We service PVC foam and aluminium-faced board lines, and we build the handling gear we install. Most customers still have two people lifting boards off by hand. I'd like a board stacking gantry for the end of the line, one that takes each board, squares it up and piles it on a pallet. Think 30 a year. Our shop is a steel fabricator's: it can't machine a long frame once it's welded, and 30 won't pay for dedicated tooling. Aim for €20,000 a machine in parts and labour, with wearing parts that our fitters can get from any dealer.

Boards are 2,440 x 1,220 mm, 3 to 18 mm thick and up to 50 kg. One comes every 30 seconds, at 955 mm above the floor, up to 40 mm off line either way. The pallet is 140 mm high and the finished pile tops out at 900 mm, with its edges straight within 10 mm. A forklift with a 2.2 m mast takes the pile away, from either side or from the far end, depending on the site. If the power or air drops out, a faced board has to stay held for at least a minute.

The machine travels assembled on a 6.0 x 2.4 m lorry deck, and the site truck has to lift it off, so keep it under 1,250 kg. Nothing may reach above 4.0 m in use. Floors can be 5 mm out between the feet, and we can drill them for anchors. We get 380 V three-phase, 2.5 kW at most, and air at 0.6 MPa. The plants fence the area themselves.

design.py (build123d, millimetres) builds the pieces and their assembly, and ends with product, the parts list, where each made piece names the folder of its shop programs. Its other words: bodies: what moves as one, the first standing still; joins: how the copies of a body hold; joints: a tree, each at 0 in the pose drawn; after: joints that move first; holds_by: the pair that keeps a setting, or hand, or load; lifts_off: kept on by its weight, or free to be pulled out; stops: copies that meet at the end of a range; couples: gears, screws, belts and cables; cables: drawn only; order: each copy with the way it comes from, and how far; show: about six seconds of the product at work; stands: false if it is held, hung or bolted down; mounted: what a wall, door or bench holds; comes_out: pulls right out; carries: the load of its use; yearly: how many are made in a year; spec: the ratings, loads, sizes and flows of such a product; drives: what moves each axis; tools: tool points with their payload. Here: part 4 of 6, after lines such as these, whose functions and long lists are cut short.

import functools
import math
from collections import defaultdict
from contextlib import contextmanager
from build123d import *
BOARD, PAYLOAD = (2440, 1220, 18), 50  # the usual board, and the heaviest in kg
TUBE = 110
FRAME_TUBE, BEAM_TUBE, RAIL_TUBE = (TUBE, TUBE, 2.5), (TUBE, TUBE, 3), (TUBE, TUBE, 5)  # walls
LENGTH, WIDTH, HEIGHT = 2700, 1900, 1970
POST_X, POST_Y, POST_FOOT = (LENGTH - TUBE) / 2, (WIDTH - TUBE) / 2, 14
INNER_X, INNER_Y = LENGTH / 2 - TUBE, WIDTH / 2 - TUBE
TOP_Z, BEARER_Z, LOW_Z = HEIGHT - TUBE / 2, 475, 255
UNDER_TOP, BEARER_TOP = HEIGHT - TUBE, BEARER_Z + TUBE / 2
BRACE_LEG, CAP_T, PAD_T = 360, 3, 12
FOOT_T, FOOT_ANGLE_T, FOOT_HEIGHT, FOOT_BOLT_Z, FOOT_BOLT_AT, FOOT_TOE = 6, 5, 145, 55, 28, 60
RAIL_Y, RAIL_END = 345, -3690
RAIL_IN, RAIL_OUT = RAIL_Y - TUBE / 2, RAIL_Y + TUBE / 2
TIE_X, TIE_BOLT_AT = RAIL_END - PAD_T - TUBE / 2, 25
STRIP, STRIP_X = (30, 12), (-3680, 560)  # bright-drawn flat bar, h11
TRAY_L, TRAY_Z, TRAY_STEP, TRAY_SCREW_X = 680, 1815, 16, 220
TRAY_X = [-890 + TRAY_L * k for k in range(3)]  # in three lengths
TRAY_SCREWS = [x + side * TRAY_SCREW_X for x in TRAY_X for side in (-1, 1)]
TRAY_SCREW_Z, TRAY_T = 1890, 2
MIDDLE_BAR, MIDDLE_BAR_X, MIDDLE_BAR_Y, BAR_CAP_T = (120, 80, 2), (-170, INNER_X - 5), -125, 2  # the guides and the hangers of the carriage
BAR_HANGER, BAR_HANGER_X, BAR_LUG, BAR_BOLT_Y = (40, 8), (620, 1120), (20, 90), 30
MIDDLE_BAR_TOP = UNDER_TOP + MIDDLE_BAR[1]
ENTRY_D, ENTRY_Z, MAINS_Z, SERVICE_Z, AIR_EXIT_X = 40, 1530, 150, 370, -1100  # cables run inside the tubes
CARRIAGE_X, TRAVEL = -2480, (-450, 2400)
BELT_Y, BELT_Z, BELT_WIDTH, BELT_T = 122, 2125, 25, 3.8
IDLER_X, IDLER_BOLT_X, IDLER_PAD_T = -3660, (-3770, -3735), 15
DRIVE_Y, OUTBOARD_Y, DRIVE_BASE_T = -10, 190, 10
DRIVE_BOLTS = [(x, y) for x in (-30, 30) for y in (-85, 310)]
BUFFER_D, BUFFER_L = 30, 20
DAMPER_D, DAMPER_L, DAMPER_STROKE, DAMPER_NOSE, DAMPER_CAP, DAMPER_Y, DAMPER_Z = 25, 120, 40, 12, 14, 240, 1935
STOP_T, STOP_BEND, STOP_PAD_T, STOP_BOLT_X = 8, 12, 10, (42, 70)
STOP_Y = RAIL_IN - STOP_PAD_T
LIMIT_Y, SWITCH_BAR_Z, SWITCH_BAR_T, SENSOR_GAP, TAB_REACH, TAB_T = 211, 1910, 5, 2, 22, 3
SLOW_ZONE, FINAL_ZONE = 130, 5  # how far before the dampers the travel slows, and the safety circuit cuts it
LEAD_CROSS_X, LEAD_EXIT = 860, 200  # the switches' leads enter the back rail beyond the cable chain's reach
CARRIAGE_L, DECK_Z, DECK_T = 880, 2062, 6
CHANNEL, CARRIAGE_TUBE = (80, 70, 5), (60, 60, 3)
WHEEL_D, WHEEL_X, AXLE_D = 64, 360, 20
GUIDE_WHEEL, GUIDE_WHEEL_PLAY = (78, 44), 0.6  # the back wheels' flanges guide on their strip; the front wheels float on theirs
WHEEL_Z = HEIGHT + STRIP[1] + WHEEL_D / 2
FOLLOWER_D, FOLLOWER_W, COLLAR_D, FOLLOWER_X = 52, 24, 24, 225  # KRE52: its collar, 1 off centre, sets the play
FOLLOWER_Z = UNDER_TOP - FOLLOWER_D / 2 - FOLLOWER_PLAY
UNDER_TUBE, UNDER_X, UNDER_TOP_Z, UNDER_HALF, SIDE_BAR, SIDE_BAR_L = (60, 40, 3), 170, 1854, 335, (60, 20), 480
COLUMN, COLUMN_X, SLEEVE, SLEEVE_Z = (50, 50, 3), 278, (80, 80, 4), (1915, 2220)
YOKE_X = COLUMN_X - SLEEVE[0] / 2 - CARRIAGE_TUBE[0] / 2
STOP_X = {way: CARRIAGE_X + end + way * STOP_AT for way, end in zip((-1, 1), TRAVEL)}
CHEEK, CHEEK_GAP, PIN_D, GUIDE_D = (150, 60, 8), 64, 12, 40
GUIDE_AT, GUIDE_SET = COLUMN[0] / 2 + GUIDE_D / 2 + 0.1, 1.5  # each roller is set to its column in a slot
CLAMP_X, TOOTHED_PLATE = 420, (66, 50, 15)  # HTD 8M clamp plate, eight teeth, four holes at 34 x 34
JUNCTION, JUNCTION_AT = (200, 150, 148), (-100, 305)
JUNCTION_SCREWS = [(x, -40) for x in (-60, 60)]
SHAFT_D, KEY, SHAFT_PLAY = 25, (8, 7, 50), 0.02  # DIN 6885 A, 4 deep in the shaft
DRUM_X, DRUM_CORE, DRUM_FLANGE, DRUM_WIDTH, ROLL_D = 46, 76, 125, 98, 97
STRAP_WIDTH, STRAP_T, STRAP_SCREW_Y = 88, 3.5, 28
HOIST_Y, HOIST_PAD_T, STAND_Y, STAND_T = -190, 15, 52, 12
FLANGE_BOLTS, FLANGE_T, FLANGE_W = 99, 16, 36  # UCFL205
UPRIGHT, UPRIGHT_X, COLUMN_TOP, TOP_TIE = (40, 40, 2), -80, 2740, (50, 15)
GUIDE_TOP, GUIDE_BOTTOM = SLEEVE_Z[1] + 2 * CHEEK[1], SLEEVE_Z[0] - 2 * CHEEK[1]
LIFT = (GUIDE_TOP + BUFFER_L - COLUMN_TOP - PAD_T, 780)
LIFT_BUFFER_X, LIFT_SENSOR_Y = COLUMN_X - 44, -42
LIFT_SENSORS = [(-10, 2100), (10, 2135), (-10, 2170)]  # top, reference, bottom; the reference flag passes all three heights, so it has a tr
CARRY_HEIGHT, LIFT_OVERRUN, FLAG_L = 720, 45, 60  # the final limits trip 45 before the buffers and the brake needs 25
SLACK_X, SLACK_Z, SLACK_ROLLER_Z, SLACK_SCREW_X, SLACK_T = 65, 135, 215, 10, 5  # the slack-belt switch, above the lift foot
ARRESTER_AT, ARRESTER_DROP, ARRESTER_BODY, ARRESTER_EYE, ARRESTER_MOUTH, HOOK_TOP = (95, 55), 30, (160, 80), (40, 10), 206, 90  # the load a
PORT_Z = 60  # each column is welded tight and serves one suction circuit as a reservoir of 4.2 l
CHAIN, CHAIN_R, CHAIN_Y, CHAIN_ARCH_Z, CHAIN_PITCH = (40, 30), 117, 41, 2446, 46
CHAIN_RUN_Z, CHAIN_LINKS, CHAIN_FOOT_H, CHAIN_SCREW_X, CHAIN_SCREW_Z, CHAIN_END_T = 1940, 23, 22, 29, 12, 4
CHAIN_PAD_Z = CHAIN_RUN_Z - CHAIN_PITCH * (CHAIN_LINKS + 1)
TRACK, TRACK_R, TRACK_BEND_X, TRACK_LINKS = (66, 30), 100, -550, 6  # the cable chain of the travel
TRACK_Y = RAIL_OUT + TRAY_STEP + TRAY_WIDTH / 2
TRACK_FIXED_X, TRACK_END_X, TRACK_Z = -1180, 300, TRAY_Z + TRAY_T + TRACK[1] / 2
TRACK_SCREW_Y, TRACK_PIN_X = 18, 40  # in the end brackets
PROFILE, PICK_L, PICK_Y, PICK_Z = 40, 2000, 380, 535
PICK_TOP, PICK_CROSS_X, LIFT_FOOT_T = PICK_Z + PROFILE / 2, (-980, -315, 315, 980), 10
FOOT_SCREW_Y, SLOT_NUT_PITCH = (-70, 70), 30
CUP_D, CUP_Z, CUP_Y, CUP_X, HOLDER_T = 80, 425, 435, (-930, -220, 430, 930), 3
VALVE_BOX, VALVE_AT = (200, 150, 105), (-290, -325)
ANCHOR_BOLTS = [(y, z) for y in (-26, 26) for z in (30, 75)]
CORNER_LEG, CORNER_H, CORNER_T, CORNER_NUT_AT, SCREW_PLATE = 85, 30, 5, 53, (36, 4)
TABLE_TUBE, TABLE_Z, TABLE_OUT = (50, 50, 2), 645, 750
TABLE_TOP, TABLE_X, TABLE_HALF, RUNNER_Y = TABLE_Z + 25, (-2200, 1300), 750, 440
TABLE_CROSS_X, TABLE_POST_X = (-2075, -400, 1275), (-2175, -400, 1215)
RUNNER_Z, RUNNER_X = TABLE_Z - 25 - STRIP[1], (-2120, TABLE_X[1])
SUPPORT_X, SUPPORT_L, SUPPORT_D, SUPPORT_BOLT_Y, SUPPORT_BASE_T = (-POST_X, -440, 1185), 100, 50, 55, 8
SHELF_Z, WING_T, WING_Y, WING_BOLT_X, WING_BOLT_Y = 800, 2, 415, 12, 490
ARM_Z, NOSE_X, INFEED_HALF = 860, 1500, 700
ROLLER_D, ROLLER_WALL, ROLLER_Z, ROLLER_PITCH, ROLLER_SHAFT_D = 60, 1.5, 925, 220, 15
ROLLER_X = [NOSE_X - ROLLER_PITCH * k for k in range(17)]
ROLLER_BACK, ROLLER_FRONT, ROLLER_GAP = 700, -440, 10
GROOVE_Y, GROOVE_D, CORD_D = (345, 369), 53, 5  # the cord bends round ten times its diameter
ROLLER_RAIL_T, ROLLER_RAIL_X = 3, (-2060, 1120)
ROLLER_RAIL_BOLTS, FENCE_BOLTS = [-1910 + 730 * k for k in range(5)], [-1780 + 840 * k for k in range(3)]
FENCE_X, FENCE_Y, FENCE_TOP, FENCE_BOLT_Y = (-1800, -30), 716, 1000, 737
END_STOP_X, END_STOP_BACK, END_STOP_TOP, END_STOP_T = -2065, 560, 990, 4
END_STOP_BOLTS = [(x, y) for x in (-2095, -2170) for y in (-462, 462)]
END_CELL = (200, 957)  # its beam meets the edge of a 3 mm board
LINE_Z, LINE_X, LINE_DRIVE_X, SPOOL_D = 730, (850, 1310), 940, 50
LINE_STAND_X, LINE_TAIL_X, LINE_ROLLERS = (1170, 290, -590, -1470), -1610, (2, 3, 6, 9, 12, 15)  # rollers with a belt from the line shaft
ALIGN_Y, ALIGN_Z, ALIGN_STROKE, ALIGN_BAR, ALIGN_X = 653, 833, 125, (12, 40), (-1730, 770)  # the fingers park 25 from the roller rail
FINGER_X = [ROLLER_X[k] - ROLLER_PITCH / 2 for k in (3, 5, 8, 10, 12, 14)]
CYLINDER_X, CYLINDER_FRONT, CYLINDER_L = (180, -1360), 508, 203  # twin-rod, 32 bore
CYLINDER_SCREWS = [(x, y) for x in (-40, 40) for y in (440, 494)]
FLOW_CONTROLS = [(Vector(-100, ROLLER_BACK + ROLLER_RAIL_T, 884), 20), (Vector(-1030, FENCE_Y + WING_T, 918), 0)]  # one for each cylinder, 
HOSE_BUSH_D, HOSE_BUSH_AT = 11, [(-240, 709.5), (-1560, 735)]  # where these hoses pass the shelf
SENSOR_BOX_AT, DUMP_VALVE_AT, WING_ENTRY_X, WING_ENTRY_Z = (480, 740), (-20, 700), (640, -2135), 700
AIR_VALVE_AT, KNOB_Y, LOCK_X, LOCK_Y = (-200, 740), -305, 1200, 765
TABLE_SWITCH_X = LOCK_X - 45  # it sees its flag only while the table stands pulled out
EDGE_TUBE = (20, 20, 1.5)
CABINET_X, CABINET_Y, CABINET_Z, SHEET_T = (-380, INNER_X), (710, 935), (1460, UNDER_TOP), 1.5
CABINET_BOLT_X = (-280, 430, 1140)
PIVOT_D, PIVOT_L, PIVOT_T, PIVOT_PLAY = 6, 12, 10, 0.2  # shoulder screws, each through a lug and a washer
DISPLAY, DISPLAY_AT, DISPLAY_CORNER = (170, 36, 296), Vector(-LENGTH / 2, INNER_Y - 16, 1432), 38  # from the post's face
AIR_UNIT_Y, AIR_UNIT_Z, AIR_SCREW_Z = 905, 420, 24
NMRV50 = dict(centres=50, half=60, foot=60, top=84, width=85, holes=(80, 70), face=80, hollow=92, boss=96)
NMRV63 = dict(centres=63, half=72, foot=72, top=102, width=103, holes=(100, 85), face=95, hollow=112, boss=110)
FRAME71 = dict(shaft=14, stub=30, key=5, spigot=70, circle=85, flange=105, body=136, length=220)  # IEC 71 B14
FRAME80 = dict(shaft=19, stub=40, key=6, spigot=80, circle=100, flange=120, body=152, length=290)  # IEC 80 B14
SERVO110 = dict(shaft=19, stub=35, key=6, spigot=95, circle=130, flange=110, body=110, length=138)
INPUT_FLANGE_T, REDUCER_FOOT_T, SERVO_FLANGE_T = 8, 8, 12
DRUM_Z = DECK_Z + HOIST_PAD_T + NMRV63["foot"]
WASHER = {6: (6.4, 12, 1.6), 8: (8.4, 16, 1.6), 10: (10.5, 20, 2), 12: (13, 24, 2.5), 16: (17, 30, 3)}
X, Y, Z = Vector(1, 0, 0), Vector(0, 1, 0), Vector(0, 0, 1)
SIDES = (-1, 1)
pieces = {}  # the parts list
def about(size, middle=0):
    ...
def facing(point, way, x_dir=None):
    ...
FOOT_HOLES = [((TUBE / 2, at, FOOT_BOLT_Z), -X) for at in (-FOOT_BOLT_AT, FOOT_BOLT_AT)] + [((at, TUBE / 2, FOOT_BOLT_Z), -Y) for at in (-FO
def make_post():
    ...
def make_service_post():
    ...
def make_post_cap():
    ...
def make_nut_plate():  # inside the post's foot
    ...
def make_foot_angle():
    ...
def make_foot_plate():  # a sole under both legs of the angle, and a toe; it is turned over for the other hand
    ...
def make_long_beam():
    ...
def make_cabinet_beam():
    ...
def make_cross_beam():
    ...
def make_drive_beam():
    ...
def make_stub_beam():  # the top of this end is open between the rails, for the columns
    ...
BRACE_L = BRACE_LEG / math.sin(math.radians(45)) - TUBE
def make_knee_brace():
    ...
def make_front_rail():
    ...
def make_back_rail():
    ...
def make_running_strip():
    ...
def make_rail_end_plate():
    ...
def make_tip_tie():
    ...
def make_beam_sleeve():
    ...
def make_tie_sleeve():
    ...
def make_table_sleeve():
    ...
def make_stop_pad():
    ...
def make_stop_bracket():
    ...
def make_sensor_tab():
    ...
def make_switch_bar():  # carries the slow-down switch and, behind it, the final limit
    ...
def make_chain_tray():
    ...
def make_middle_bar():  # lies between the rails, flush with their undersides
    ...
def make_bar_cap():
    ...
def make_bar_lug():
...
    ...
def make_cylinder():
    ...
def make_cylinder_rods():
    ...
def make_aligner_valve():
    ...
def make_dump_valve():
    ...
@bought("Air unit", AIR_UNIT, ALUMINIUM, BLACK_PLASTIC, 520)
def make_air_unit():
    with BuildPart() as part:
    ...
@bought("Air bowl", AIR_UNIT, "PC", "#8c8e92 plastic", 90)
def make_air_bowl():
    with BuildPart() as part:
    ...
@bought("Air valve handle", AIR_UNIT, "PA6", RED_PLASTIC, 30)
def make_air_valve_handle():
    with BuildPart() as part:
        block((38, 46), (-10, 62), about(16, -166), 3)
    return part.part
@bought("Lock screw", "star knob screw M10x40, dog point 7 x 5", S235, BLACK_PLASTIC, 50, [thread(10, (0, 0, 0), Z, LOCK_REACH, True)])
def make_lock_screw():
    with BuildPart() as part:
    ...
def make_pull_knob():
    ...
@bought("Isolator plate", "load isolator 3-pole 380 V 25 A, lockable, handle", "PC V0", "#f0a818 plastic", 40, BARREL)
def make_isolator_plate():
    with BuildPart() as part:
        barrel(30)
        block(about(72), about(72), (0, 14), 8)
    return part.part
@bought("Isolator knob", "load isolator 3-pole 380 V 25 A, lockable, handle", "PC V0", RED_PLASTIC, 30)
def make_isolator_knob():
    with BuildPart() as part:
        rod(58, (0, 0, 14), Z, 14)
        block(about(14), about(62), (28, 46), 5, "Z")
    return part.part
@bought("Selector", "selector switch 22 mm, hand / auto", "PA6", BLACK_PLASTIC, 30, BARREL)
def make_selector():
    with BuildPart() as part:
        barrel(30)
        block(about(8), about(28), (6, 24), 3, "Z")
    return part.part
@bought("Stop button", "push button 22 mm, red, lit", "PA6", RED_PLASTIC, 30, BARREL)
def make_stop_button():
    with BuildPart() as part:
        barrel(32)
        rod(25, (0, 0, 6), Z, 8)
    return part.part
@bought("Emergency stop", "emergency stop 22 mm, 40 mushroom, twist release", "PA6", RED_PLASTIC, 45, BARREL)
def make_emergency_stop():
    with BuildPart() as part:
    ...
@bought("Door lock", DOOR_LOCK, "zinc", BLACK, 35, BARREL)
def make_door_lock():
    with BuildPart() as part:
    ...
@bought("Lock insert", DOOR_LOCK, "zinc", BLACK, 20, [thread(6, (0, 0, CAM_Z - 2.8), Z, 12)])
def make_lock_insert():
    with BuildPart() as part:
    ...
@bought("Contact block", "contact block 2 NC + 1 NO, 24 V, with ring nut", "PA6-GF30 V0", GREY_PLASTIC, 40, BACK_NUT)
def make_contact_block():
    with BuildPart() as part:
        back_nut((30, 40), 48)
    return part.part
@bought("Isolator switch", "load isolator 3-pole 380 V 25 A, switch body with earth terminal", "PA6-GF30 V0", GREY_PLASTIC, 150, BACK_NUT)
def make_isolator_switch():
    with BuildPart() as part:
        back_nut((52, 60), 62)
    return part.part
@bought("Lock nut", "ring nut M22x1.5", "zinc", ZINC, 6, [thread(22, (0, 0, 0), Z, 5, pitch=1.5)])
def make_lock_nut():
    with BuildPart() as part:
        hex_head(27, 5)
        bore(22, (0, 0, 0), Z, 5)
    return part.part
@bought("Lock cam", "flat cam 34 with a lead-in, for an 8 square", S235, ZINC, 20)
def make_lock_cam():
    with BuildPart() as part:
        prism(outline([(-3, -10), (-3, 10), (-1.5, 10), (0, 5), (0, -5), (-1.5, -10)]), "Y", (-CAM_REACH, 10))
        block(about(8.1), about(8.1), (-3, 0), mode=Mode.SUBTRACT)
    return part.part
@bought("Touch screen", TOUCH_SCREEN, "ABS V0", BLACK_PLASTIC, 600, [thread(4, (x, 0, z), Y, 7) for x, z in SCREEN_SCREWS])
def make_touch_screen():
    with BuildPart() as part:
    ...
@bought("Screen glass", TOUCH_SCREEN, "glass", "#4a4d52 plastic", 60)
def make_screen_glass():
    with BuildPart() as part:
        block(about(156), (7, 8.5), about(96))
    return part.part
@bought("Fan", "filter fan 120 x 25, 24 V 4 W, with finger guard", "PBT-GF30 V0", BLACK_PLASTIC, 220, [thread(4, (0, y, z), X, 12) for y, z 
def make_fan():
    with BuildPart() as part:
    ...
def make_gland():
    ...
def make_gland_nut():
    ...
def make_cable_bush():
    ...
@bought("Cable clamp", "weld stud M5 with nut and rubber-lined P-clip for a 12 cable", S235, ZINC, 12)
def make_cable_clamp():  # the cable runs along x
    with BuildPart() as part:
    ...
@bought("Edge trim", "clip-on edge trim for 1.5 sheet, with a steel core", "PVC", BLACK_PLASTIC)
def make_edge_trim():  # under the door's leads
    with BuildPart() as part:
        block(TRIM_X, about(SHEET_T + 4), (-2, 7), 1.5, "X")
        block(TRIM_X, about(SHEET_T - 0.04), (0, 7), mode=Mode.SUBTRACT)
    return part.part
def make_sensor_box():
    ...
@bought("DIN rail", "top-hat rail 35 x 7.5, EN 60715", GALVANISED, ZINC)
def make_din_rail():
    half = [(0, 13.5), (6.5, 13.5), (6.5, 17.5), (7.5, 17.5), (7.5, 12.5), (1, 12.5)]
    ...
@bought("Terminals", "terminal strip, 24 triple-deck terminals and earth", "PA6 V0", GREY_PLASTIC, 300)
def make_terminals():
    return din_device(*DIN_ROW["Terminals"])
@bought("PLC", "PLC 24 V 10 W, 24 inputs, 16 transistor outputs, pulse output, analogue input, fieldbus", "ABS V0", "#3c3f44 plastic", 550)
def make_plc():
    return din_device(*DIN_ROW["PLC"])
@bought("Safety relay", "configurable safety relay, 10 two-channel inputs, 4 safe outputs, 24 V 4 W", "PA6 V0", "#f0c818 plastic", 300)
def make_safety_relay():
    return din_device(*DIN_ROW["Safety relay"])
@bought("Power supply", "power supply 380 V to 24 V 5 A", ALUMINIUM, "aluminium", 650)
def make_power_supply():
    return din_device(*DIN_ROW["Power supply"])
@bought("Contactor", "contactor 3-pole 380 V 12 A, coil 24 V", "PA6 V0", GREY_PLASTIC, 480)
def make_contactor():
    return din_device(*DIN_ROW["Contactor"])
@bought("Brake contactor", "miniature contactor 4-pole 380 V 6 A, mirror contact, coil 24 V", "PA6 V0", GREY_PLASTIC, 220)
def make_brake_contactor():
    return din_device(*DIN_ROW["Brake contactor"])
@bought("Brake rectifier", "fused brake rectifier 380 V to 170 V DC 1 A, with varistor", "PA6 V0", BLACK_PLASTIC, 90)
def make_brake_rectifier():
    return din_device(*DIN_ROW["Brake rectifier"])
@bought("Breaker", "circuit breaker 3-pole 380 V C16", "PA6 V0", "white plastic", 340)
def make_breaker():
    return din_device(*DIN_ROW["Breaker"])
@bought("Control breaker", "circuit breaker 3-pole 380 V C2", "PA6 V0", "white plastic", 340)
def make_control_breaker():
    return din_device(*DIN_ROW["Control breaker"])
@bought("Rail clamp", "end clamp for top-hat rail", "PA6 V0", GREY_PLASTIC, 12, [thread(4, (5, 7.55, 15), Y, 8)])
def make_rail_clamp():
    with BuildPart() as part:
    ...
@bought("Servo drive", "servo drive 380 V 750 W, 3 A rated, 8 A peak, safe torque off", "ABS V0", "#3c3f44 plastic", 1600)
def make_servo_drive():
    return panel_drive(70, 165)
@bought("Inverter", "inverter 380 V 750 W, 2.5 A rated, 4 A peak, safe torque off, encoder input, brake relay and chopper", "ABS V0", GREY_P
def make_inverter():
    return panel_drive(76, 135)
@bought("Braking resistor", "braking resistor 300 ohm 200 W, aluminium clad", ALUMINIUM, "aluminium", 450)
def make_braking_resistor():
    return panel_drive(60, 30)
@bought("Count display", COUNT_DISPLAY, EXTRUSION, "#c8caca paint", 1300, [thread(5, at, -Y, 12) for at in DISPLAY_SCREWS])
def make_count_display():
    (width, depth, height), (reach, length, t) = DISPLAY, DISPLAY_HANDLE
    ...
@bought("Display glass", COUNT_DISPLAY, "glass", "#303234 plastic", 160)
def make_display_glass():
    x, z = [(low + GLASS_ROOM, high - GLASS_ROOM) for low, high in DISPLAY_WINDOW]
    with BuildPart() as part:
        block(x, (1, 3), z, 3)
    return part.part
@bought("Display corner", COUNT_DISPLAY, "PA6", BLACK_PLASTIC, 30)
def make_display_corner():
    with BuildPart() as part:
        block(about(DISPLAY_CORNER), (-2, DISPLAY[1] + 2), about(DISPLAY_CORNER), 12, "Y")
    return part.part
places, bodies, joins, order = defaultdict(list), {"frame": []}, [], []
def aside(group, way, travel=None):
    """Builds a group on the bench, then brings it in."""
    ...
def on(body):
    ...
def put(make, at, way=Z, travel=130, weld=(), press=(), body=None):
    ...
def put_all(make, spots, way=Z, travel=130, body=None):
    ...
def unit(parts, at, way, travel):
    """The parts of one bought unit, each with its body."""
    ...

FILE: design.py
def fastener(kind, d, length=None):
    standard, make = {"Bolt": ("ISO4017", make_bolt), "Cap screw": ("ISO4762", make_cap_screw), "Button screw": ("ISO7380", make_button_screw),
                      "Set screw": ("ISO4026", make_set_screw), "Nut": ("ISO4032", make_nut), "Washer": ("ISO7089", make_washer)}[kind]
    size = f"M{d}x{length}" if length else f"M{d}"
    pieces[f"{kind} {size}"] = {"bought": f"{standard} {size}"}
    return f"{kind} {size}"


def screws(kind, d, length, points, into, grip=None, washer=False, body=None, then=()):
    """Screws that enter the work at points; grip puts a nut that far on, and then leads them round what is in the way."""
    points = [Vector(point) for point in points]
    if washer:
        put_all(fastener("Washer", d), [facing(p, -into) for p in points], [-into * 10, *then] if then else -into, 10, body)
    names = put_all(fastener(kind, d, length), [facing(p - into * (WASHER[d][2] if washer else 0), -into) for p in points], [-into * (length + 1), *then] if then else -into, length + 2, body)
    if grip:
        put_all(fastener("Nut", d), [facing(p + into * grip, into) for p in points], into, length - grip + 2, body)
    return names


def spot(at, *point):
    return (at * Pos(*point)).position


def way_of(at, way):
    return spot(at, *way) - at.position


def sleeves(make, points, into, host):
    for point in points:
        put(make, facing(point, into), -into, TUBE + 5, weld=host)


def support_roller(make, body, middle):
    """A roller on two 6001 between two cheeks, on a headed pin with a clip."""
    middle, width = Vector(middle), SUPPORT_SEAT[1]
    with aside(body, Z, 70):
        roller = put(make, facing(middle - Y * (SUPPORT_W / 2), Y), body=body)
        for out in (-Y, Y):
            rings = unit([(make_support_bearing_outer, body), (make_support_bearing_inner, None)], facing(middle + out * (SUPPORT_W / 2 - width), out), out, 12)
            joins.append([rings[0], roller, "press"])
            put(make_pin_spacer, facing(middle + out * (SUPPORT_W / 2), out), out, 10)
    put(make_roller_pin, facing(middle - Y * (PIN_GRIP / 2 + 4), Y), -Y, PIN_GRIP + 8)
    put(make_pin_clip, facing(middle + Y * (PIN_GRIP / 2 + 0.35), Y, -Z), Z, 18)


def guide_roller(middle, axis, way):
    """A roller on a bush, which a bolt clamps between two slotted cheeks."""
    with aside(f"guide roller {len(places['Guide roller']) + 1}", way, 70):
        put(make_guide_roller, facing(middle - axis * (CHEEK_GAP / 2 - 0.3), axis))
        put(make_guide_bush, facing(middle - axis * (CHEEK_GAP / 2), axis), axis, 70)
    screws("Bolt", 8, 90, [middle - axis * (PIN_GRIP / 2)], axis, PIN_GRIP, washer=True)


def cam_follower(face, way, away):
    put(make_cam_follower, facing(face, way, X), way, 45)
    put(make_follower_nut, facing(face - X - way * SIDE_BAR[1], -way), [-way * 25, away])


def wheel_on_axle(make, body, middle, axis, way, width=BEARING_PAIR):
    """A wheel on two 6204, between the legs of a fork; the axle's head is on the -axis side."""
    middle = Vector(middle)
    with aside(body, way, 130):
        wheel = put(make, facing(middle - axis * (width / 2), axis), body=body)
        for side in SIDES:
            out = axis * side
            if side > 0:
                put(make_bearing_spacer, facing(middle - axis * (BEARING_STEP / 2), axis), axis, 40)
            rings = unit([(make_wheel_bearing_outer, body), (make_wheel_bearing_inner, None)], facing(middle + out * (BEARING_STEP / 2), out), out, 25)
            joins.append([rings[0], wheel, "press"])
            put(make_axle_spacer, facing(middle + out * (BEARING_PAIR / 2), out), out, 10)
    put(make_axle, facing(middle - axis * (CHANNEL[0] / 2 + AXLE_HEAD), axis), -axis, 110)
    put(fastener("Washer", 16), facing(middle + axis * (CHANNEL[0] / 2), axis), [axis * 130, way * 400])
    put(fastener("Nut", 16), facing(middle + axis * (CHANNEL[0] / 2 + WASHER[16][2]), axis), [axis * 130, way * 400])
    return wheel


def flange_bearing(face, way, ears, body, travel=45):
    at = facing(face, way, ears)
    unit([(make_flange_bearing, None), (make_flange_bearing_ring, body)], at, way, travel)
    screws("Bolt", 12, 30, [spot(at, side * FLANGE_BOLTS / 2, 0, FLANGE_T) for side in SIDES], -way, washer=True)
    return at


def pivot(seat, way, then):
    put(fastener("Washer", PIVOT_D), facing(seat + way * (PIVOT_L - WASHER[PIVOT_D][2]), way), [way * 5, *then])
    put(make_shoulder_screw, facing(seat, way), [way * (PIVOT_L + 11), *then])


def earth_stud(point, way, host, path=None):
    put(make_earth_stud, facing(point, way), path or way, 30, weld=host)


def lock_to_shaft(bearing, body):
    screws("Set screw", 6, 6, [spot(bearing, -SHAFT_D / 2 - 6, 0, INSERT_SCREW_Z)], way_of(bearing, X), body=body)


def geared_motor(name, parts, size, motor, at, output, way, travel):
    """Motor and reducer are bolted together, take the nuts of their feet, and slide onto the keyed shaft."""
    case, worm, wheel, stator, rotor = parts
    with aside(name + " gear motor", way, travel):
        unit([(case, None), (worm, name + " rotor"), (wheel, output)], at, Z, 130)
        unit([(stator, None), (rotor, name + " rotor")], at * Pos(-size["face"], 0, size["centres"]), way_of(at, -X), 45)
        for side in SIDES:
            bolts, out = [(u, size["centres"] + v) for u, v in flange_screws(motor) if u * side > 0], way_of(at, Y) * side
            if motor is SERVO110:
                screws("Cap screw", 8, 20, [spot(at, -size["face"] - SERVO_FLANGE_T, *bolt) for bolt in bolts], way_of(at, X), then=[way_of(at, -X) * 130])
            else:
                screws("Bolt", 6, 16, [spot(at, INPUT_FLANGE_T - size["face"], *bolt) for bolt in bolts], way_of(at, -X), then=[out * 60])
            feet = [(point + into * REDUCER_FOOT_T, into) for point, into in foot_holes(size, motor is SERVO110) if point.Y * side > 0]
            put_all(fastener("Nut", 8), [facing(spot(at, *point), way_of(at, into), out) for point, into in feet], out, 30)


FRAME_EARTH = Vector(POST_X - 25, INNER_Y, SERVICE_Z - 60)


def stop_place(way, b):
    return facing((STOP_X[way], b * STOP_Y, DAMPER_Z), Z * (way * b), X * way)


def fit_frame():
    corners = {(1, 1): 0, (-1, 1): 90, (-1, -1): 180, (1, -1): 270}
    posts = {}
    for (a, b), turn in corners.items():
        at = Pos(a * POST_X, b * POST_Y, 0) * Rot(0, 0, turn)
        posts[a, b] = put(make_service_post if turn == 0 else make_post, at)
        for flip in (Rot(0, 0, 0), Rot(0, 0, 90)):
            put(make_nut_plate, at * flip * Pos(0, 0, FOOT_BOLT_Z), -Z, 70, weld=posts[a, b])
        put(make_post_cap, (a * POST_X, b * POST_Y, HEIGHT - CAP_T), weld=posts[a, b])
    for b in SIDES:
        ends = posts[-1, b], posts[1, b]
        put(make_long_beam, (0, b * POST_Y, LOW_Z), b * Y, weld=ends)
        top = put(make_cabinet_beam if b > 0 else make_long_beam, (0, b * POST_Y, TOP_Z), weld=ends)
    put(make_cross_beam, (-POST_X, 0, LOW_Z), -X, weld=(posts[-1, -1], posts[-1, 1]))
    cross = {a: put(make_cross_beam, (a * POST_X, 0, BEARER_Z), a * X, weld=(posts[a, -1], posts[a, 1])) for a in SIDES}
    drive_beam = put(make_drive_beam, (POST_X, 0, TOP_Z), weld=(posts[1, -1], posts[1, 1]))
    for b in SIDES:
        bearer = put(make_long_beam, (0, b * RAIL_Y, BEARER_Z), weld=cross.values())
        for x, under in zip(SUPPORT_X, (cross[-1], bearer, bearer)):
            put(make_support_pad, Pos(x, b * RUNNER_Y, BEARER_TOP) * Rot(0, 0, 90 - 90 * b), weld=under)
        stub = put(make_stub_beam, (-POST_X, b * (INNER_Y + RAIL_OUT) / 2, TOP_Z), weld=posts[-1, b])
        corner, inward = Vector(-POST_X, b * INNER_Y, UNDER_TOP), (-b * Y - Z).normalized()
        along = (-b * Y + Z).normalized()
        put(make_knee_brace, facing(corner + inward * (BRACE_L / 2), along.cross(-inward), along), -X, weld=(stub, posts[-1, b]))
        beam = put(make_back_rail if b > 0 else make_front_rail, (0, b * RAIL_Y, TOP_Z), weld=(stub, drive_beam))
        put(make_running_strip, (0, b * RAIL_Y, HEIGHT + STRIP[1] / 2), weld=beam)
        put(make_rail_end_plate, (RAIL_END, b * RAIL_Y, TOP_Z), -X, weld=beam)
        for way in SIDES:
            put(make_stop_pad, stop_place(way, b), -b * Y, 30, weld=beam)
    for x in BAR_HANGER_X:
        put(make_bar_hanger, (x, 0, HEIGHT + BAR_HANGER[1] / 2), weld=("Front rail-1", "Back rail-1"))
    sleeves(make_beam_sleeve, [(POST_X + x, y, HEIGHT) for x, y in DRIVE_BOLTS], -Z, drive_beam)
    sleeves(make_beam_sleeve, [(x, POST_Y, HEIGHT) for x in CABINET_BOLT_X], -Z, top)
    put(make_lock_lug, (LOCK_X, LOCK_Y, BEARER_TOP), weld=cross[1])
    put(make_display_lug, DISPLAY_AT, -X, weld=posts[-1, 1])
    put(make_air_unit_pad, (LENGTH / 2, AIR_UNIT_Y, AIR_UNIT_Z + AIR_SCREW_Z), X, weld=posts[1, 1])
    earth_stud(FRAME_EARTH, -Y, posts[1, 1])
    put(make_gland, facing((INNER_X, POST_Y, MAINS_Z), -X), -X, 15)
    put(make_gland_nut, facing((INNER_X + FRAME_TUBE[2], POST_Y, MAINS_Z), X), [X * 20, -Z * 200])
    for (a, b), turn in corners.items():
        at = Pos(a * POST_X, b * POST_Y, 0) * Rot(0, 0, turn)
        with aside(f"foot {turn // 90 + 1}", (a * X + b * Y).normalized(), 200):
            plate = put(make_foot_plate, facing((a * POST_X, b * POST_Y, 0 if a == b else FOOT_T), Z * (a * b), X * a))
            put(make_foot_angle, at, weld=plate)
        for point, way in FOOT_HOLES:
            screws("Bolt", 10, 20, [spot(at, *(Vector(point) - way * FOOT_ANGLE_T))], way_of(at, way), washer=True)
    bush((POST_X, INNER_Y, SERVICE_Z), -Y, posts[1, 1])
    bush((AIR_EXIT_X, INNER_Y, TOP_Z), -Y, top)
    bush((LEAD_CROSS_X, RAIL_OUT, DAMPER_Z), Y, "Back rail-1")
    for way in SIDES:
        bush((STOP_X[way] + way * LEAD_EXIT, RAIL_IN, DAMPER_Z), -Y, "Back rail-1")
    put_all(make_chain_tray, [(x, RAIL_OUT, TRAY_Z) for x in TRAY_X], Y, 100)
    screws("Cap screw", 5, 8, [(x, RAIL_OUT + TRAY_T, TRAY_SCREW_Z) for x in TRAY_SCREWS], -Y)
    put(make_travel_chain_end, (TRACK_FIXED_X, TRACK_Y, TRAY_Z + TRAY_T))
    screws("Button screw", 6, 16, [(TRACK_FIXED_X, TRACK_Y + side * TRACK_SCREW_Y, TRAY_Z + TRAY_T + CHAIN_END_T) for side in SIDES], -Z, CHAIN_END_T + TRAY_T)


SUPPORTS = [(x, b * RUNNER_Y) for x in SUPPORT_X for b in SIDES]


def fit_table_supports():
    for k, (x, y) in enumerate(SUPPORTS, 1):
        with aside(f"table support {k}", Z, 100):
            base = put(make_support_base, (x, y, SUPPORT_FOOT))
            for side in SIDES:
                put(make_support_cheek, (x, y + side * (CHEEK_GAP + CHEEK[2]) / 2, SUPPORT_Z), weld=base)
            support_roller(make_support_roller if y > 0 else make_plain_roller, f"support {k}", (x, y, SUPPORT_Z))
    screws("Bolt", 10, 20, [(x, y + side * SUPPORT_BOLT_Y, SUPPORT_FOOT + SUPPORT_BASE_T) for x, y in SUPPORTS for side in SIDES], -Z, washer=True)


def fit_ladder():
    sides = {b: put(make_table_side, (0, b * SIDE_Y, TABLE_Z)) for b in SIDES}
    cross = [put(make_table_end if x == TABLE_CROSS_X[2] else make_table_cross, (x, 0, TABLE_Z), weld=sides.values()) for x in TABLE_CROSS_X]
    for x, host in zip(TABLE_CROSS_X[:2], cross):
        sleeves(make_table_sleeve, [(x + a * WING_BOLT_X, b * WING_BOLT_Y, TABLE_TOP) for a in SIDES for b in SIDES], -Z, host)
    sleeves(make_table_sleeve, [(TABLE_CROSS_X[2], KNOB_Y, TABLE_TOP)], -Z, cross[2])
    inner_arm = {}
    for b in SIDES:
        for x, way in zip(TABLE_X, (-X, X)):
            put(make_tube_cap, facing((x, b * SIDE_Y, TABLE_Z), way), way, weld=sides[b])
        stringers = [put(make_table_stringer, ((TABLE_CROSS_X[k] + TABLE_CROSS_X[k + 1]) / 2, b * RUNNER_Y, TABLE_Z), weld=cross[k:k + 2]) for k in (0, 1)]
        runner = put(make_runner, (0, b * RUNNER_Y, RUNNER_Z + STRIP[1] / 2), -Z, weld=stringers)
        for x in (SUPPORT_X[1] + SUPPORT_L / 2 + 10, SUPPORT_X[0] - SUPPORT_L / 2 - 10 - TABLE_OUT):
            put(make_runner_stop, (x, b * RUNNER_Y, RUNNER_Z), -Z, weld=runner)
        put(make_wing_lug, Pos(WING_LUG_X, b * WING_BOLT_Y, TABLE_TOP) * Rot(0, 0, 90 - 90 * b), weld=stringers[1])
        posts = [put(make_table_post, (x, b * SIDE_Y, TABLE_TOP), weld=sides[b]) for x in TABLE_POST_X]
        for k, make in enumerate((make_tail_edge_tube, make_head_edge_tube) if b < 0 else ()):
            put(make, (0, -SIDE_Y, SHELF_Z - WING_T - EDGE_TUBE[1] / 2), weld=posts[k:k + 2])
        upright = put(make_infeed_post, (TABLE_CROSS_X[2], b * RUNNER_Y, TABLE_TOP), weld=cross[2])
        inner_arm[b] = put(make_inner_arm, (0, b * RUNNER_Y, ARM_Z), weld=upright)
    nose = put(make_nose_tube, (NOSE_X, 0, ARM_Z), X, weld=inner_arm.values())
    for b in SIDES:
        arm = put(make_outer_arm, (0, b * (INFEED_HALF - 25), ARM_Z), weld=nose)
        sleeves(make_table_sleeve, [(ROLLER_X[1], b * INFEED_HALF, z) for z in BRACKET_BOLT_Z], -b * Y, arm)
        put(make_nose_cap, (NOSE_X, b * (INFEED_HALF - PAD_T / 2), ARM_Z), b * Y, weld=nose)
    pads = [put(make_motor_plate, (LINE_DRIVE_X, GROOVE_Y[0], TABLE_TOP), weld=(cross[2], stringers[1]))]
    pads += [put(make_stand_pad, (x, GROOVE_Y[0], TABLE_TOP), weld=stringers[x > TABLE_CROSS_X[1]]) for x in LINE_STAND_X[1:]]
    for x, pad in zip(LINE_STAND_X, pads):
        put(make_line_stand, Pos(x, GROOVE_Y[0], LINE_Z) * Rot(0, 0, -90), weld=pad)
    put(make_table_flag, (TABLE_SWITCH_X - TABLE_OUT, TABLE_HALF, TABLE_Z), Y, 20, weld=sides[1])
    put(make_sensor_tab, INFEED_CELL, weld=inner_arm[-1])
    earth_stud(TABLE_EARTH, -Y, stringers[1])
    put(make_pull_knob, (TABLE_CROSS_X[2], KNOB_Y, TABLE_TOP), Z, 70)
    put(fastener("Nut", 8), facing((TABLE_CROSS_X[2], KNOB_Y, TABLE_Z - 25), -Z), -Z, 15)


INFEED_CELL = (ROLLER_X[0] - ROLLER_PITCH / 2, 25 + TAB_REACH - RUNNER_Y, ARM_Z + 10)
TABLE_EARTH = Vector(780, RUNNER_Y - 25, TABLE_Z)
LINE_REDUCER_AT = facing((LINE_DRIVE_X, GROOVE_Y[0], LINE_Z), Z, Y)


def fit_line_shaft():
    """The drive shaft takes the reducer; the tail shaft is fed through its bearings and spools into the coupling."""
    y = GROOVE_Y[0]
    at = lambda x: facing((x, y, LINE_Z), X, Z)
    bearings = [flange_bearing((x + STAND_T, y, LINE_Z), X, Y, "line shaft") for x in LINE_STAND_X]
    with on("line shaft"):
        put(make_line_shaft, at(LINE_X[0]), -X, 200)
        for x, way, travel in zip(LINE_BELT_X, (X, -X), (50, 240)):
            put(make_spool, at(x - SPOOL_GROOVE), way, travel)
        put(make_key, at(LINE_DRIVE_X), Z, 20)
    geared_motor("line", (make_line_reducer, make_line_worm, make_line_worm_wheel, make_line_motor, make_line_rotor), NMRV50, FRAME71, LINE_REDUCER_AT, "line shaft", -X, 150)
    screws("Bolt", 8, 30, [spot(LINE_REDUCER_AT, u, v, TABLE_TOP - MOTOR_PLATE_T - LINE_Z) for u, v in reducer_feet(NMRV50)], Z)
    with on("line shaft"):
        put(make_coupling, at(LINE_X[0]), -X, 40)
        put_all(make_spool, [at(x - SPOOL_GROOVE) for x in LINE_BELT_X[2:]])
        put(make_tail_shaft, at(LINE_TAIL_X), -X, LINE_X[0] - LINE_TAIL_X)
        screws("Set screw", 8, 10, [(LINE_X[0] + side * COUPLING_SCREW_Z, y, LINE_Z + SHAFT_D / 2 + 10) for side in SIDES], -Z)
        screws("Set screw", 6, 10, [(x - SPOOL_GROOVE + SPOOL_SCREW, y, LINE_Z + SHAFT_D / 2 + 10) for x in LINE_BELT_X], -Z)
    for bearing in bearings:
        lock_to_shaft(bearing, "line shaft")
    for make in (make_nose_guard, make_middle_guard, make_tail_guard):
        put(make, (0, 0, 0), Z, 250)
    screws("Cap screw", 5, 10, GUARD_SCREWS, -Z)


def bush(point, way, sheet):
    put(make_cable_bush, facing(point, way), way, 10, press=sheet)


def flow_place(point, dip):
    return facing(point, Y, -X) * Rot(0, 0, -dip)


def flow_control(point, dip, t):
    put(make_flow_control, flow_place(point, dip), Y, 20)
    put(make_flow_control_nut, facing(point - Y * t, -Y), -Y, 15)


def fit_wings():
    for b, makes in zip(SIDES, ((make_front_head_wing, make_front_tail_wing), (make_back_head_wing, make_back_tail_wing))):
        sheets = [put(make, (0, 0, 0), Z, 300) for make in makes]
        screws("Bolt", 8, 65, [(x, b * WING_BOLT_Y, TABLE_Z - 25) for x in WING_BOLTS], Z, TABLE_TUBE[1] + WING_T)
        screws("Bolt", 8, 20, [(WING_LUG_X, b * WING_BOLT_Y, TABLE_TOP - 8)], Z, 8 + WING_T)
    for (x, y), sheet in zip(HOSE_HOLES, sheets):
        bush((x, y, SHELF_Z), Z, sheet)
    for x, sheet in zip(WING_ENTRY_X, sheets):
        bush((x, WING_Y + WING_T, WING_ENTRY_Z), Y, sheet)
    put_all(make_front_roller_rail, [(0, 0, 0)])
    for at, sheet in zip(HOSE_BUSH_AT, sheets):
        put(make_hose_bush, (*at, SHELF_Z), Z, 10, press=sheet)
    rail, hose = put(make_back_roller_rail, (0, 0, 0)), FLOW_CONTROLS[1][0]
    put(make_end_stop, (0, 0, 0))
    spots = [(x, y) for x in ROLLER_RAIL_BOLTS for y in (FRONT_RAIL_BOLT_Y, BACK_RAIL_BOLT_Y)]
    for bolts, t in ((spots, ROLLER_RAIL_T), (END_STOP_BOLTS, END_STOP_T)):
        screws("Bolt", 8, 16, [(x, y, SHELF_Z + t) for x, y in bolts], -Z, t + WING_T)
    put(make_hose_bush, facing((hose.X, ROLLER_BACK, hose.Z), -Y), -Y, 10, press=rail)
    flow_control(*FLOW_CONTROLS[0], ROLLER_RAIL_T)
    for b in SIDES:
        put_all(make_roller_bracket, [(x, b * (INFEED_HALF + BRACKET_T / 2), ROLLER_Z) for x in ROLLER_X[:2]], b * Y, 20)
        screws("Bolt", 8, 65, [(ROLLER_X[1], b * (INFEED_HALF + BRACKET_T), z) for z in BRACKET_BOLT_Z], -b * Y, BRACKET_T + TABLE_TUBE[0])
        screws("Bolt", 8, 16, [(NOSE_X, b * (INFEED_HALF + BRACKET_T), z) for z in BRACKET_BOLT_Z], -b * Y)
    put(make_photocell, facing(INFEED_CELL, -Z), -Z, 20)
    put(make_photocell, facing((END_STOP_X - END_STOP_T, *END_CELL), -X), -X, 20)


def fit_aligner():
    put_all(make_cylinder_riser, [(x, 0, SHELF_Z) for x in CYLINDER_X])
    back = ALIGN_Y + ALIGN_BAR[0]
    with aside("aligner", Z, 180):
        put(make_aligner_bar, (0, ALIGN_Y + ALIGN_BAR[0] / 2, ALIGN_Z), body="aligner")
        for x in CYLINDER_X:
            unit([(make_cylinder, None), (make_cylinder_rods, "aligner")], (x, 0, ALIGN_Z), -Y, 30)
        screws("Bolt", 6, 20, [(x + side * ROD_SCREW_X, back, ALIGN_Z) for x in CYLINDER_X for side in SIDES], -Y, body="aligner")
    screws("Cap screw", 6, 25, [(x + u, y, SHELF_Z - WING_T) for x in CYLINDER_X for u, y in CYLINDER_SCREWS], Z)
    for make, (x, z) in ((make_aligner_valve, AIR_VALVE_AT), (make_dump_valve, DUMP_VALVE_AT), (make_sensor_box, SENSOR_BOX_AT)):
        put(make, (x, WING_Y + WING_T, z), Y, 40)
        screws("Cap screw", 4, 10, [(x + side * 20, WING_Y, z) for side in SIDES], Y)


# Which roller drives which, and in which groove: none is more than three belts from the line shaft.
BELTED = [(2, 1, 1), *[(k + n, k + n + 1, 1 - n) for k in LINE_ROLLERS[1:] for n in (0, 1)]]
rollers = {}


def fit_rollers():
    for k, x in enumerate(ROLLER_X, 1):
        shell, shaft, front = (make_infeed_roller, make_infeed_shaft, -INFEED_HALF) if k <= 2 else (make_roller, make_roller_shaft, ROLLER_FRONT)
        rollers[k], _ = unit([(shell, f"roller {k}"), (shaft, None)], facing((x, front, ROLLER_Z), Y), Z, 100)
    for xs, y, way, t in ((ROLLER_X[:2], -INFEED_HALF, Y, BRACKET_T), (ROLLER_X[:2], ROLLER_BACK, -Y, BRACKET_T),
                          (ROLLER_X[2:], ROLLER_FRONT, Y, ROLLER_RAIL_T), (ROLLER_X[2:], ROLLER_BACK, -Y, ROLLER_RAIL_T)):
        screws("Bolt", 8, 16, [(x, y - way.Y * t, ROLLER_Z) for x in xs], way)
    put_all(make_line_belt, [(x, GROOVE_Y[0], ROLLER_Z) for x in LINE_BELT_X], None)
    put_all(make_roller_belt, [(ROLLER_X[min(a, b) - 1], GROOVE_Y[groove], ROLLER_Z) for a, b, groove in BELTED], None)
    back = ALIGN_Y + ALIGN_BAR[0]
    with on("aligner"):
        with aside("pusher", Z, 200):
            strip = put(make_push_strip, (0, back, 0))
            for x in FINGER_X:
                put(make_finger, (x, back, ALIGN_Z), -Z, 20, weld=strip)
        screws("Bolt", 6, 25, [(x + side * FINGER_SCREW_X, ALIGN_Y, ALIGN_Z) for x in FINGER_X for side in SIDES], Y)
    with aside("fence", [Z * 4, Y * 50]):
        put(make_side_fence, (0, 0, 0))
        flow_control(*FLOW_CONTROLS[1], WING_T)
    screws("Bolt", 8, 16, [(x, FENCE_BOLT_Y, SHELF_Z + WING_T) for x in FENCE_BOLTS], -Z, 2 * WING_T, washer=True)


C = Pos(CARRIAGE_X, 0, 0)
TRACK_AT = facing((TRACK_BEND_X, TRACK_Y, TRACK_Z), X, Y)
HOIST_REDUCER_AT = C * Pos(DRUM_X, HOIST_Y, DRUM_Z)
GUIDE_LEVELS = [(SLEEVE_Z[1] + CHEEK[1] / 2, Y, Z), (SLEEVE_Z[1] + 1.5 * CHEEK[1], X, Z), (SLEEVE_Z[0] - CHEEK[1] / 2, Y, -Z), (SLEEVE_Z[0] - 1.5 * CHEEK[1], X, -Z)]


def c(x, y, z):
    return Vector(CARRIAGE_X + x, y, z)


CARRIAGE_EARTH, TRACK_END = c(-215, 170, DECK_Z), c(TRACK_END_X, TRACK_Y, TRACK_Z + 2 * TRACK_R - TRACK[1] / 2)
wheels = {}


def fit_carriage():
    channels = [put(make_wheel_channel, c(0, b * RAIL_Y, DECK_Z)) for b in SIDES]
    for b, channel in zip(SIDES, channels):
        for a in SIDES:
            put(make_channel_cap, c(a * (CARRIAGE_L - CHANNEL[2]) / 2, b * RAIL_Y, DECK_Z), a * X, weld=channel)
    yokes = {a: put(make_carriage_tube, c(a * YOKE_X, 0, YOKE_Z), weld=channels) for a in SIDES}
    ends = [put(make_carriage_tube, c(a * (CARRIAGE_L - CARRIAGE_TUBE[0]) / 2, 0, YOKE_Z), weld=channels) for a in SIDES]
    deck = put(make_deck, c(0, 0, DECK_Z), weld=[*yokes.values(), *ends])
    bars = []
    for b in SIDES:
        flip = Rot(0, 0, 90 - 90 * b)
        hangers = [put(make_hanger, C * Pos(a * YOKE_X, 0, 0) * flip, -Z, weld=yokes[a]) for a in SIDES]
        bars.append(put(make_side_bar, C * flip * Pos(0, SIDE_BAR_Y, UNDER_TOP_Z + SIDE_BAR[1] / 2), -Z, weld=hangers))
    for a in SIDES:
        put(make_zone_flag, c(a * (ZONE_FLAG_TIP - ZONE_FLAG[0] / 2), SIDE_BAR_Y - SIDE_BAR[0] / 2, SIDE_BAR_TOP), -Z, weld=bars[1])
        under = put(make_under_tube, c(a * UNDER_X, 0, UNDER_TOP_Z - UNDER_TUBE[0] / 2), -Z, weld=bars)
        for b in SIDES:
            put(make_follower_plate, C * Pos(0, b * (UNDER_HALF + SIDE_BAR[1] / 2), 0) * Rot(0, 0, 90 - 90 * a), b * Y, weld=under)
        below = sleeve = put(make_guide_sleeve, c(a * COLUMN_X, 0, 0), Z, 250, weld=yokes[a])
        for z, axis, way in GUIDE_LEVELS:
            turn = Rot(0, 0, 0 if axis is Y else 90)
            below = [put(make_guide_cheek, C * Pos(a * COLUMN_X, 0, z) * turn * Pos(0, side * (CHEEK_GAP + CHEEK[2]) / 2, 0), way, weld=sleeve if axis is Y else below) for side in SIDES]
    put(make_hoist_pad, c(DRUM_X, HOIST_Y, DECK_Z), weld=deck)
    put(make_arrester_lug, c(ARRESTER_AT[0] + ARRESTER_EYE[1] / 2, ARRESTER_AT[1], UNDER_DECK - ARRESTER_DROP), -Z, weld=deck)
    for b in SIDES:
        put(make_drum_stand, C * Pos(DRUM_X, b * STAND_Y, DRUM_Z) * Rot(0, 0, 90 - 90 * b), weld=deck)
    put(make_switch_plate, c(UPRIGHT_X, LIFT_SENSOR_Y, DECK_Z), weld=deck)
    put(make_chain_bracket, TRACK_END, Y, weld=channels[1])
    stem = put(make_belt_post, c(CLAMP_X, BELT_Y + CLAMP_POST_Y, DECK_Z), weld=deck)
    put(make_belt_seat, c(CLAMP_X, BELT_Y, SEAT_Z), weld=stem)
    earth_stud(CARRIAGE_EARTH, Z, deck)
    for k, (a, b) in enumerate(((a, b) for a in SIDES for b in SIDES), 1):
        make, width = (make_guide_wheel, GUIDE_WHEEL[1]) if b > 0 else (make_wheel, BEARING_PAIR)
        wheels[k] = wheel_on_axle(make, f"wheel {k}", c(a * WHEEL_X, b * RAIL_Y, WHEEL_Z), -b * Y, -Z, width)
        cam_follower(c(a * FOLLOWER_X, b * (UNDER_HALF + SIDE_BAR[1]), FOLLOWER_Z), b * Y, -Z * 300)
    for a in SIDES:
        for z, axis, way in GUIDE_LEVELS:
            for side in SIDES:
                out = axis.cross(Z) * side
                guide_roller(c(a * COLUMN_X, 0, z) + out * GUIDE_AT, axis if axis is Y else -a * X, [out * 22, way * 150] if axis is Y and way.Z < 0 else out)
    for make, (x, z) in zip((make_safety_switch, make_lift_switch, make_safety_switch), LIFT_SENSORS):
        put(make, facing(c(UPRIGHT_X + x, LIFT_SENSOR_Y - 5, z), -Y), -Y, 25)
    put(make_travel_chain_end, TRACK_END)
    screws("Button screw", 6, 12, [TRACK_END + Vector(0, side * TRACK_SCREW_Y, CHAIN_END_T) for side in SIDES], -Z)

def fit_hoist():
    at = lambda y: facing(c(DRUM_X, y, DRUM_Z), Y, Z)
    with on("drum"):
        with aside("drum", Z, 130):
            put(make_drum, at(-DRUM_WIDTH / 2))
            under = DRUM_Z - STRAP_FLOOR - STRAP_T
            put(make_drum_clamp, facing(c(DRUM_X, 0, under), -Z, Y), -Z, 40)
            screws("Button screw", 6, 12, [c(DRUM_X, side * STRAP_SCREW_Y, under - 3) for side in SIDES], Z)
        with aside("drum shaft", -Y, 360):
            put(make_drum_shaft, at(DRUM_SHAFT_Y[0]))
            put(make_key, at(0), Z, 20)
        screws("Set screw", 8, 16, [c(DRUM_X, 0, DRUM_Z + SHAFT_D / 2 - 4 + KEY[1] + 16)], -Z)
        put(make_lifting_belt_roll, at(0), None)
    for b in SIDES:
        lock_to_shaft(flange_bearing(c(DRUM_X, b * (STAND_Y + STAND_T), DRUM_Z), b * Y, X, "drum", 45 if b > 0 else 200), "drum")
    put(make_key, at(HOIST_Y), Z, 20, body="drum")
    geared_motor("hoist", (make_hoist_reducer, make_hoist_worm, make_hoist_worm_wheel, make_hoist_motor, make_hoist_rotor), NMRV63, FRAME80, HOIST_REDUCER_AT, "drum", -Y, 200)
    screws("Bolt", 8, 40, [c(DRUM_X + u, HOIST_Y + v, UNDER_DECK) for u, v in reducer_feet(NMRV63)], Z, then=[Y * 30, -Z * 400])
    unit([(make_junction_box, None), (make_terminal_strip, None)], c(*JUNCTION_AT, DECK_Z), Z, 130)
    screws("Bolt", 6, 16, [c(JUNCTION_AT[0] + x, JUNCTION_AT[1] + y, UNDER_DECK) for x, y in JUNCTION_SCREWS], Z, then=[Vector(30, -70, 0), -Z * 400])
    put(make_load_arrester, c(*ARRESTER_AT, UNDER_DECK - ARRESTER_DROP), [-X * 12, -Z * 300])
    screws("Bolt", 12, 30, [c(ARRESTER_AT[0] - ARRESTER_EYE[1] / 2, ARRESTER_AT[1], UNDER_DECK - ARRESTER_DROP)], X, washer=True, then=[-X * 60, -Z * 400])


def fit_columns():
    """The columns go up through the sleeves on the bench, since they are taller than the room under the rails."""
    seat, lead = GUIDE_BOTTOM - LIFT[1] - BUFFER_L, FLAG_L / 2 - LIFT_OVERRUN
    with aside("columns", -Z, 1100):
        foot = put(make_lift_foot, c(0, 0, PICK_TOP))
        for a in SIDES:
            column = put(make_column, c(a * COLUMN_X, 0, COLUMN_FOOT), weld=foot)
            put(make_column_plug, c(a * COLUMN_X, 0, COLUMN_TOP), weld=column)
            put(make_buffer_lug, Pos(c(a * LIFT_BUFFER_X, 0, seat)) * Rot(0, 0, 90 - 90 * a), -a * X, 40, weld=column)
        upright = put(make_chain_upright, c(UPRIGHT_X, 0, COLUMN_FOOT), weld=foot)
        put(make_upright_plug, c(UPRIGHT_X, 0, COLUMN_TOP), weld=upright)
        for (x, z), lift in zip(LIFT_SENSORS, (LIFT[1] + lead, PICK_HEIGHT + FLAG_L / 2, LIFT[0] - lead)):
            put(make_switch_flag, c(UPRIGHT_X + x, -UPRIGHT[1] / 2, z - lift), -Y, 20, weld=upright)
        put(make_chain_pad, c(UPRIGHT_X, UPRIGHT[1] / 2, CHAIN_PAD_Z), Y, 20, weld=upright)
        put(make_belt_anchor, c(-STRAP_T / 2, 0, COLUMN_FOOT), weld=foot)
        put(make_slack_bracket, c(SLACK_X, 0, COLUMN_FOOT), weld=foot)
        put_all(make_buffer, [c(a * LIFT_BUFFER_X, 0, seat) for a in SIDES], Z, 15)
        put_all(make_port_fitting, [facing(c(a * COLUMN_X, -COLUMN[1] / 2, COLUMN_FOOT + PORT_Z), -Y) for a in SIDES], -Y, 10)
        put(make_lift_chain_run, c(UPRIGHT_X, CHAIN_Y, CHAIN_PAD_Z), Y, 30)
        screws("Cap screw", 5, 8, [c(UPRIGHT_X, UPRIGHT[1] / 2 + 5 + CHAIN_END_T, CHAIN_PAD_Z + side * CHAIN_SCREW_Z) for side in SIDES], -Y)
        put(make_pile_probe, c(*PROBE_AT, COLUMN_FOOT), Z, 30)
        put(make_rope_eye, c(*ARRESTER_AT, COLUMN_FOOT), Z, 30)
    top = COLUMN_TOP + PAD_T
    with aside("top tie", Z, 50):
        put(make_top_tie, c(0, 0, top + TOP_TIE[1] / 2))
        put_all(make_buffer, [facing(c(a * LIFT_BUFFER_X, 0, top), -Z) for a in SIDES], -Z, 15)
    screws("Bolt", 10, 30, [c(x, 0, top + TOP_TIE[1]) for x in (-COLUMN_X, UPRIGHT_X, COLUMN_X)], -Z)
    put(make_lifting_belt_end, c(0, 0, COLUMN_FOOT), X, 20)
    put(make_anchor_clamp, c(STRAP_T / 2, 0, COLUMN_FOOT), X, 20)
    screws("Bolt", 8, 25, [c(STRAP_T / 2 + 8, y, COLUMN_FOOT + z) for y, z in ANCHOR_BOLTS], -X)
    put(make_slack_switch, c(SLACK_X, 0, COLUMN_FOOT), Y, 60)
    screws("Cap screw", 4, 12, [c(SLACK_X + side * SLACK_SCREW_X, -SLACK_T, COLUMN_FOOT + SLACK_Z) for side in SIDES], Y)


PICK_HEIGHT = ROLLER_Z + ROLLER_D / 2 + BOARD[2] - CUP_Z  # the lift at which the cups meet a board on the rollers


def fit_suction_frame():
    (inner, outer), corner = about(PROFILE, PICK_Y), PICK_CROSS_X[2] + PROFILE / 2
    with aside("suction frame", -Z, 60):
        put_all(make_cross_profile, [C * Pos(x, 0, PICK_Z) * Rot(0, 0, 90) for x in PICK_CROSS_X])
        for y, way in [(y, Y) for y in FOOT_SCREW_Y[::-1]]:
            put_all(make_slot_nut, [C * Pos(x, y, PICK_TOP) * Rot(0, 0, 90) for x in PICK_CROSS_X[1:3]], -Y, PICK_Y + y + 10)
        put(make_slot_nut, C * Pos(PICK_CROSS_X[1], VALVE_AT[1] + 35, PICK_TOP) * Rot(0, 0, 90), -Y, 110)
        for b in SIDES:
            put_all(make_slot_nut, [facing(c(a * corner, b * (inner - CORNER_NUT_AT), PICK_Z), a * X, Y) for a in SIDES], b * Y, CORNER_NUT_AT + 30)
            put(make_long_profile, c(0, b * PICK_Y, PICK_Z), b * Y, 20)
            for a in SIDES:
                put(make_slot_nut, facing(c(a * (corner + CORNER_NUT_AT), b * inner, PICK_Z), -b * Y, X), a * X, PICK_L / 2 - corner)
            for x in sorted(CUP_X, key=abs):
                put(make_slot_nut, facing(c(x, b * outer, PICK_Z), b * Y, X), X * math.copysign(1, x), PICK_L / 2 - abs(x) + 30)
            put_all(make_screw_plate, [facing(c(x, b * outer, PICK_Z), b * Y, X) for x in PICK_CROSS_X], b * Y, 10)
            screws("Cap screw", 8, 60, [c(x, b * (outer + SCREW_PLATE[1]), PICK_Z) for x in PICK_CROSS_X], -b * Y)
            for a in SIDES:
                at = Pos(c(a * corner, b * inner, PICK_Z)) * Rot(0, 0, math.degrees(math.atan2(-b, a)) - 45)
                put(make_corner_angle, at, Z, 50)
                for leg, across in ((X, Y), (Y, X)):
                    screws("Cap screw", 8, 16, [spot(at, *(leg * s + across * CORNER_T)) for s in about(SLOT_NUT_PITCH, CORNER_NUT_AT)], way_of(at, -across))
            put_all(make_cup_holder, [C * Pos(x, b * outer, PICK_Z) * Rot(0, 0, 90 - 90 * b) for x in CUP_X], b * Y, 20)
            screws("Cap screw", 8, 14, [c(x + side * SLOT_NUT_PITCH / 2, b * (outer + HOLDER_T), PICK_Z) for x in CUP_X for side in SIDES], -b * Y)
        cups = [(x, b * CUP_Y) for x in CUP_X for b in SIDES]
        put_all(make_cup_stem, [c(*at, HOLDER_Z) for at in cups], -Z, 75)
        put_all(make_stem_nut, [c(*at, HOLDER_Z + HOLDER_T) for at in cups], Z, 70)
        put_all(make_suction_cup, [c(*at, CUP_Z) for at in cups], -Z, 15)
        put(make_slot_nut, c(VALVE_AT[0] + 60, -PICK_Y, PICK_TOP), -X, 810)
        v = lambda x, y, z=VALVE_T: c(VALVE_AT[0] + x, VALVE_AT[1] + y, PICK_TOP + z)
        with aside("vacuum plate", Z, 30):
            put(make_valve_plate, v(0, 0, 0))
            put_all(make_ejector, [v(*at) for at in EJECTOR_AT])
            screws("Cap screw", 4, 10, [v(*at, 0) for at in VACUUM_SCREWS], Z)
        screws("Cap screw", 8, 14, [v(*at) for at in VALVE_SCREWS], -Z)
        put(make_valve_cover, v(0, 0))
        screws("Button screw", 4, 8, [v(*at, VALVE_T + SHEET_T) for at in COVER_SCREWS], -Z)
    screws("Cap screw", 8, 20, [c(x, y, COLUMN_FOOT) for x, y in FOOT_SCREWS], -Z)


LIMIT_X = {way: [STOP_X[way] + way * (STOP_T + TAB_REACH + on) for on in (0, SLOW_ZONE - FINAL_ZONE)] for way in SIDES}


def fit_rail_ends():
    for way in SIDES:
        for b in SIDES:
            at = stop_place(way, b)
            with aside(f"travel stop {len(places['Stop bracket']) + 1}", -b * Y, 30):
                bracket = put(make_stop_bracket, at)
                if b > 0:
                    put(make_switch_bar, Pos(LIMIT_X[way][0], LIMIT_Y, SWITCH_BAR_Z) * Rot(0, 0, -90 * way), -Z, 20, weld=bracket)
            screws("Bolt", 8, 16, [spot(at, x, -STOP_T, 0) for x in STOP_BOLT_X], b * Y)
            face = Vector(STOP_X[way], b * DAMPER_Y, DAMPER_Z)
            unit([(make_damper, None), (make_damper_rod, f"damper {len(places['Damper']) + 1}")], facing(face, -way * X, Y), -way * X, DAMPER_L)
            put(make_damper_nut, facing(face + X * (way * STOP_T), way * X, Y), way * X, DAMPER_L)
        for make, x in zip((make_limit_switch, make_final_limit), LIMIT_X[way]):
            put(make, (x, LIMIT_Y, SWITCH_BAR_Z + SWITCH_BAR_T), Z, 45)
    tie_bolts = [(TIE_X - TUBE / 2, b * RAIL_Y, TOP_Z + side * TIE_BOLT_AT) for b in SIDES for side in SIDES]
    with aside("tip tie", -X, 50):
        tie = put(make_tip_tie, (TIE_X, 0, TOP_Z))
        for b in SIDES:
            put(make_post_cap, facing((TIE_X, b * (RAIL_OUT - CAP_T), TOP_Z), b * Y), b * Y, weld=tie)
        sleeves(make_tie_sleeve, tie_bolts, X, tie)
        pad = put(make_idler_pad, (IDLER_X, BELT_Y, HEIGHT), weld=tie)
        put(make_jack_lug, (TIE_X - 62, BELT_Y, JACK_Z), weld=pad)
    screws("Bolt", 12, 130, tie_bolts, X, washer=True)


def fit_middle_bar():
    with aside("middle bar", -Z, 130):
        middle = Vector(0, MIDDLE_BAR_Y, UNDER_TOP + MIDDLE_BAR[1] / 2)
        bar = put(make_middle_bar, middle)
        put(make_bar_cap, middle + X * MIDDLE_BAR_X[0], -X, weld=bar)
        for x in BAR_HANGER_X:
            put(make_bar_lug, (x, MIDDLE_BAR_Y, (MIDDLE_BAR_TOP + HEIGHT) / 2), weld=bar)
    screws("Bolt", 8, 20, [(x, MIDDLE_BAR_Y + side * BAR_BOLT_Y, HEIGHT + BAR_HANGER[1]) for x in BAR_HANGER_X for side in SIDES], -Z)


TRAVEL_REDUCER_AT = facing((POST_X, DRIVE_Y, BELT_Z), -X, -Z)
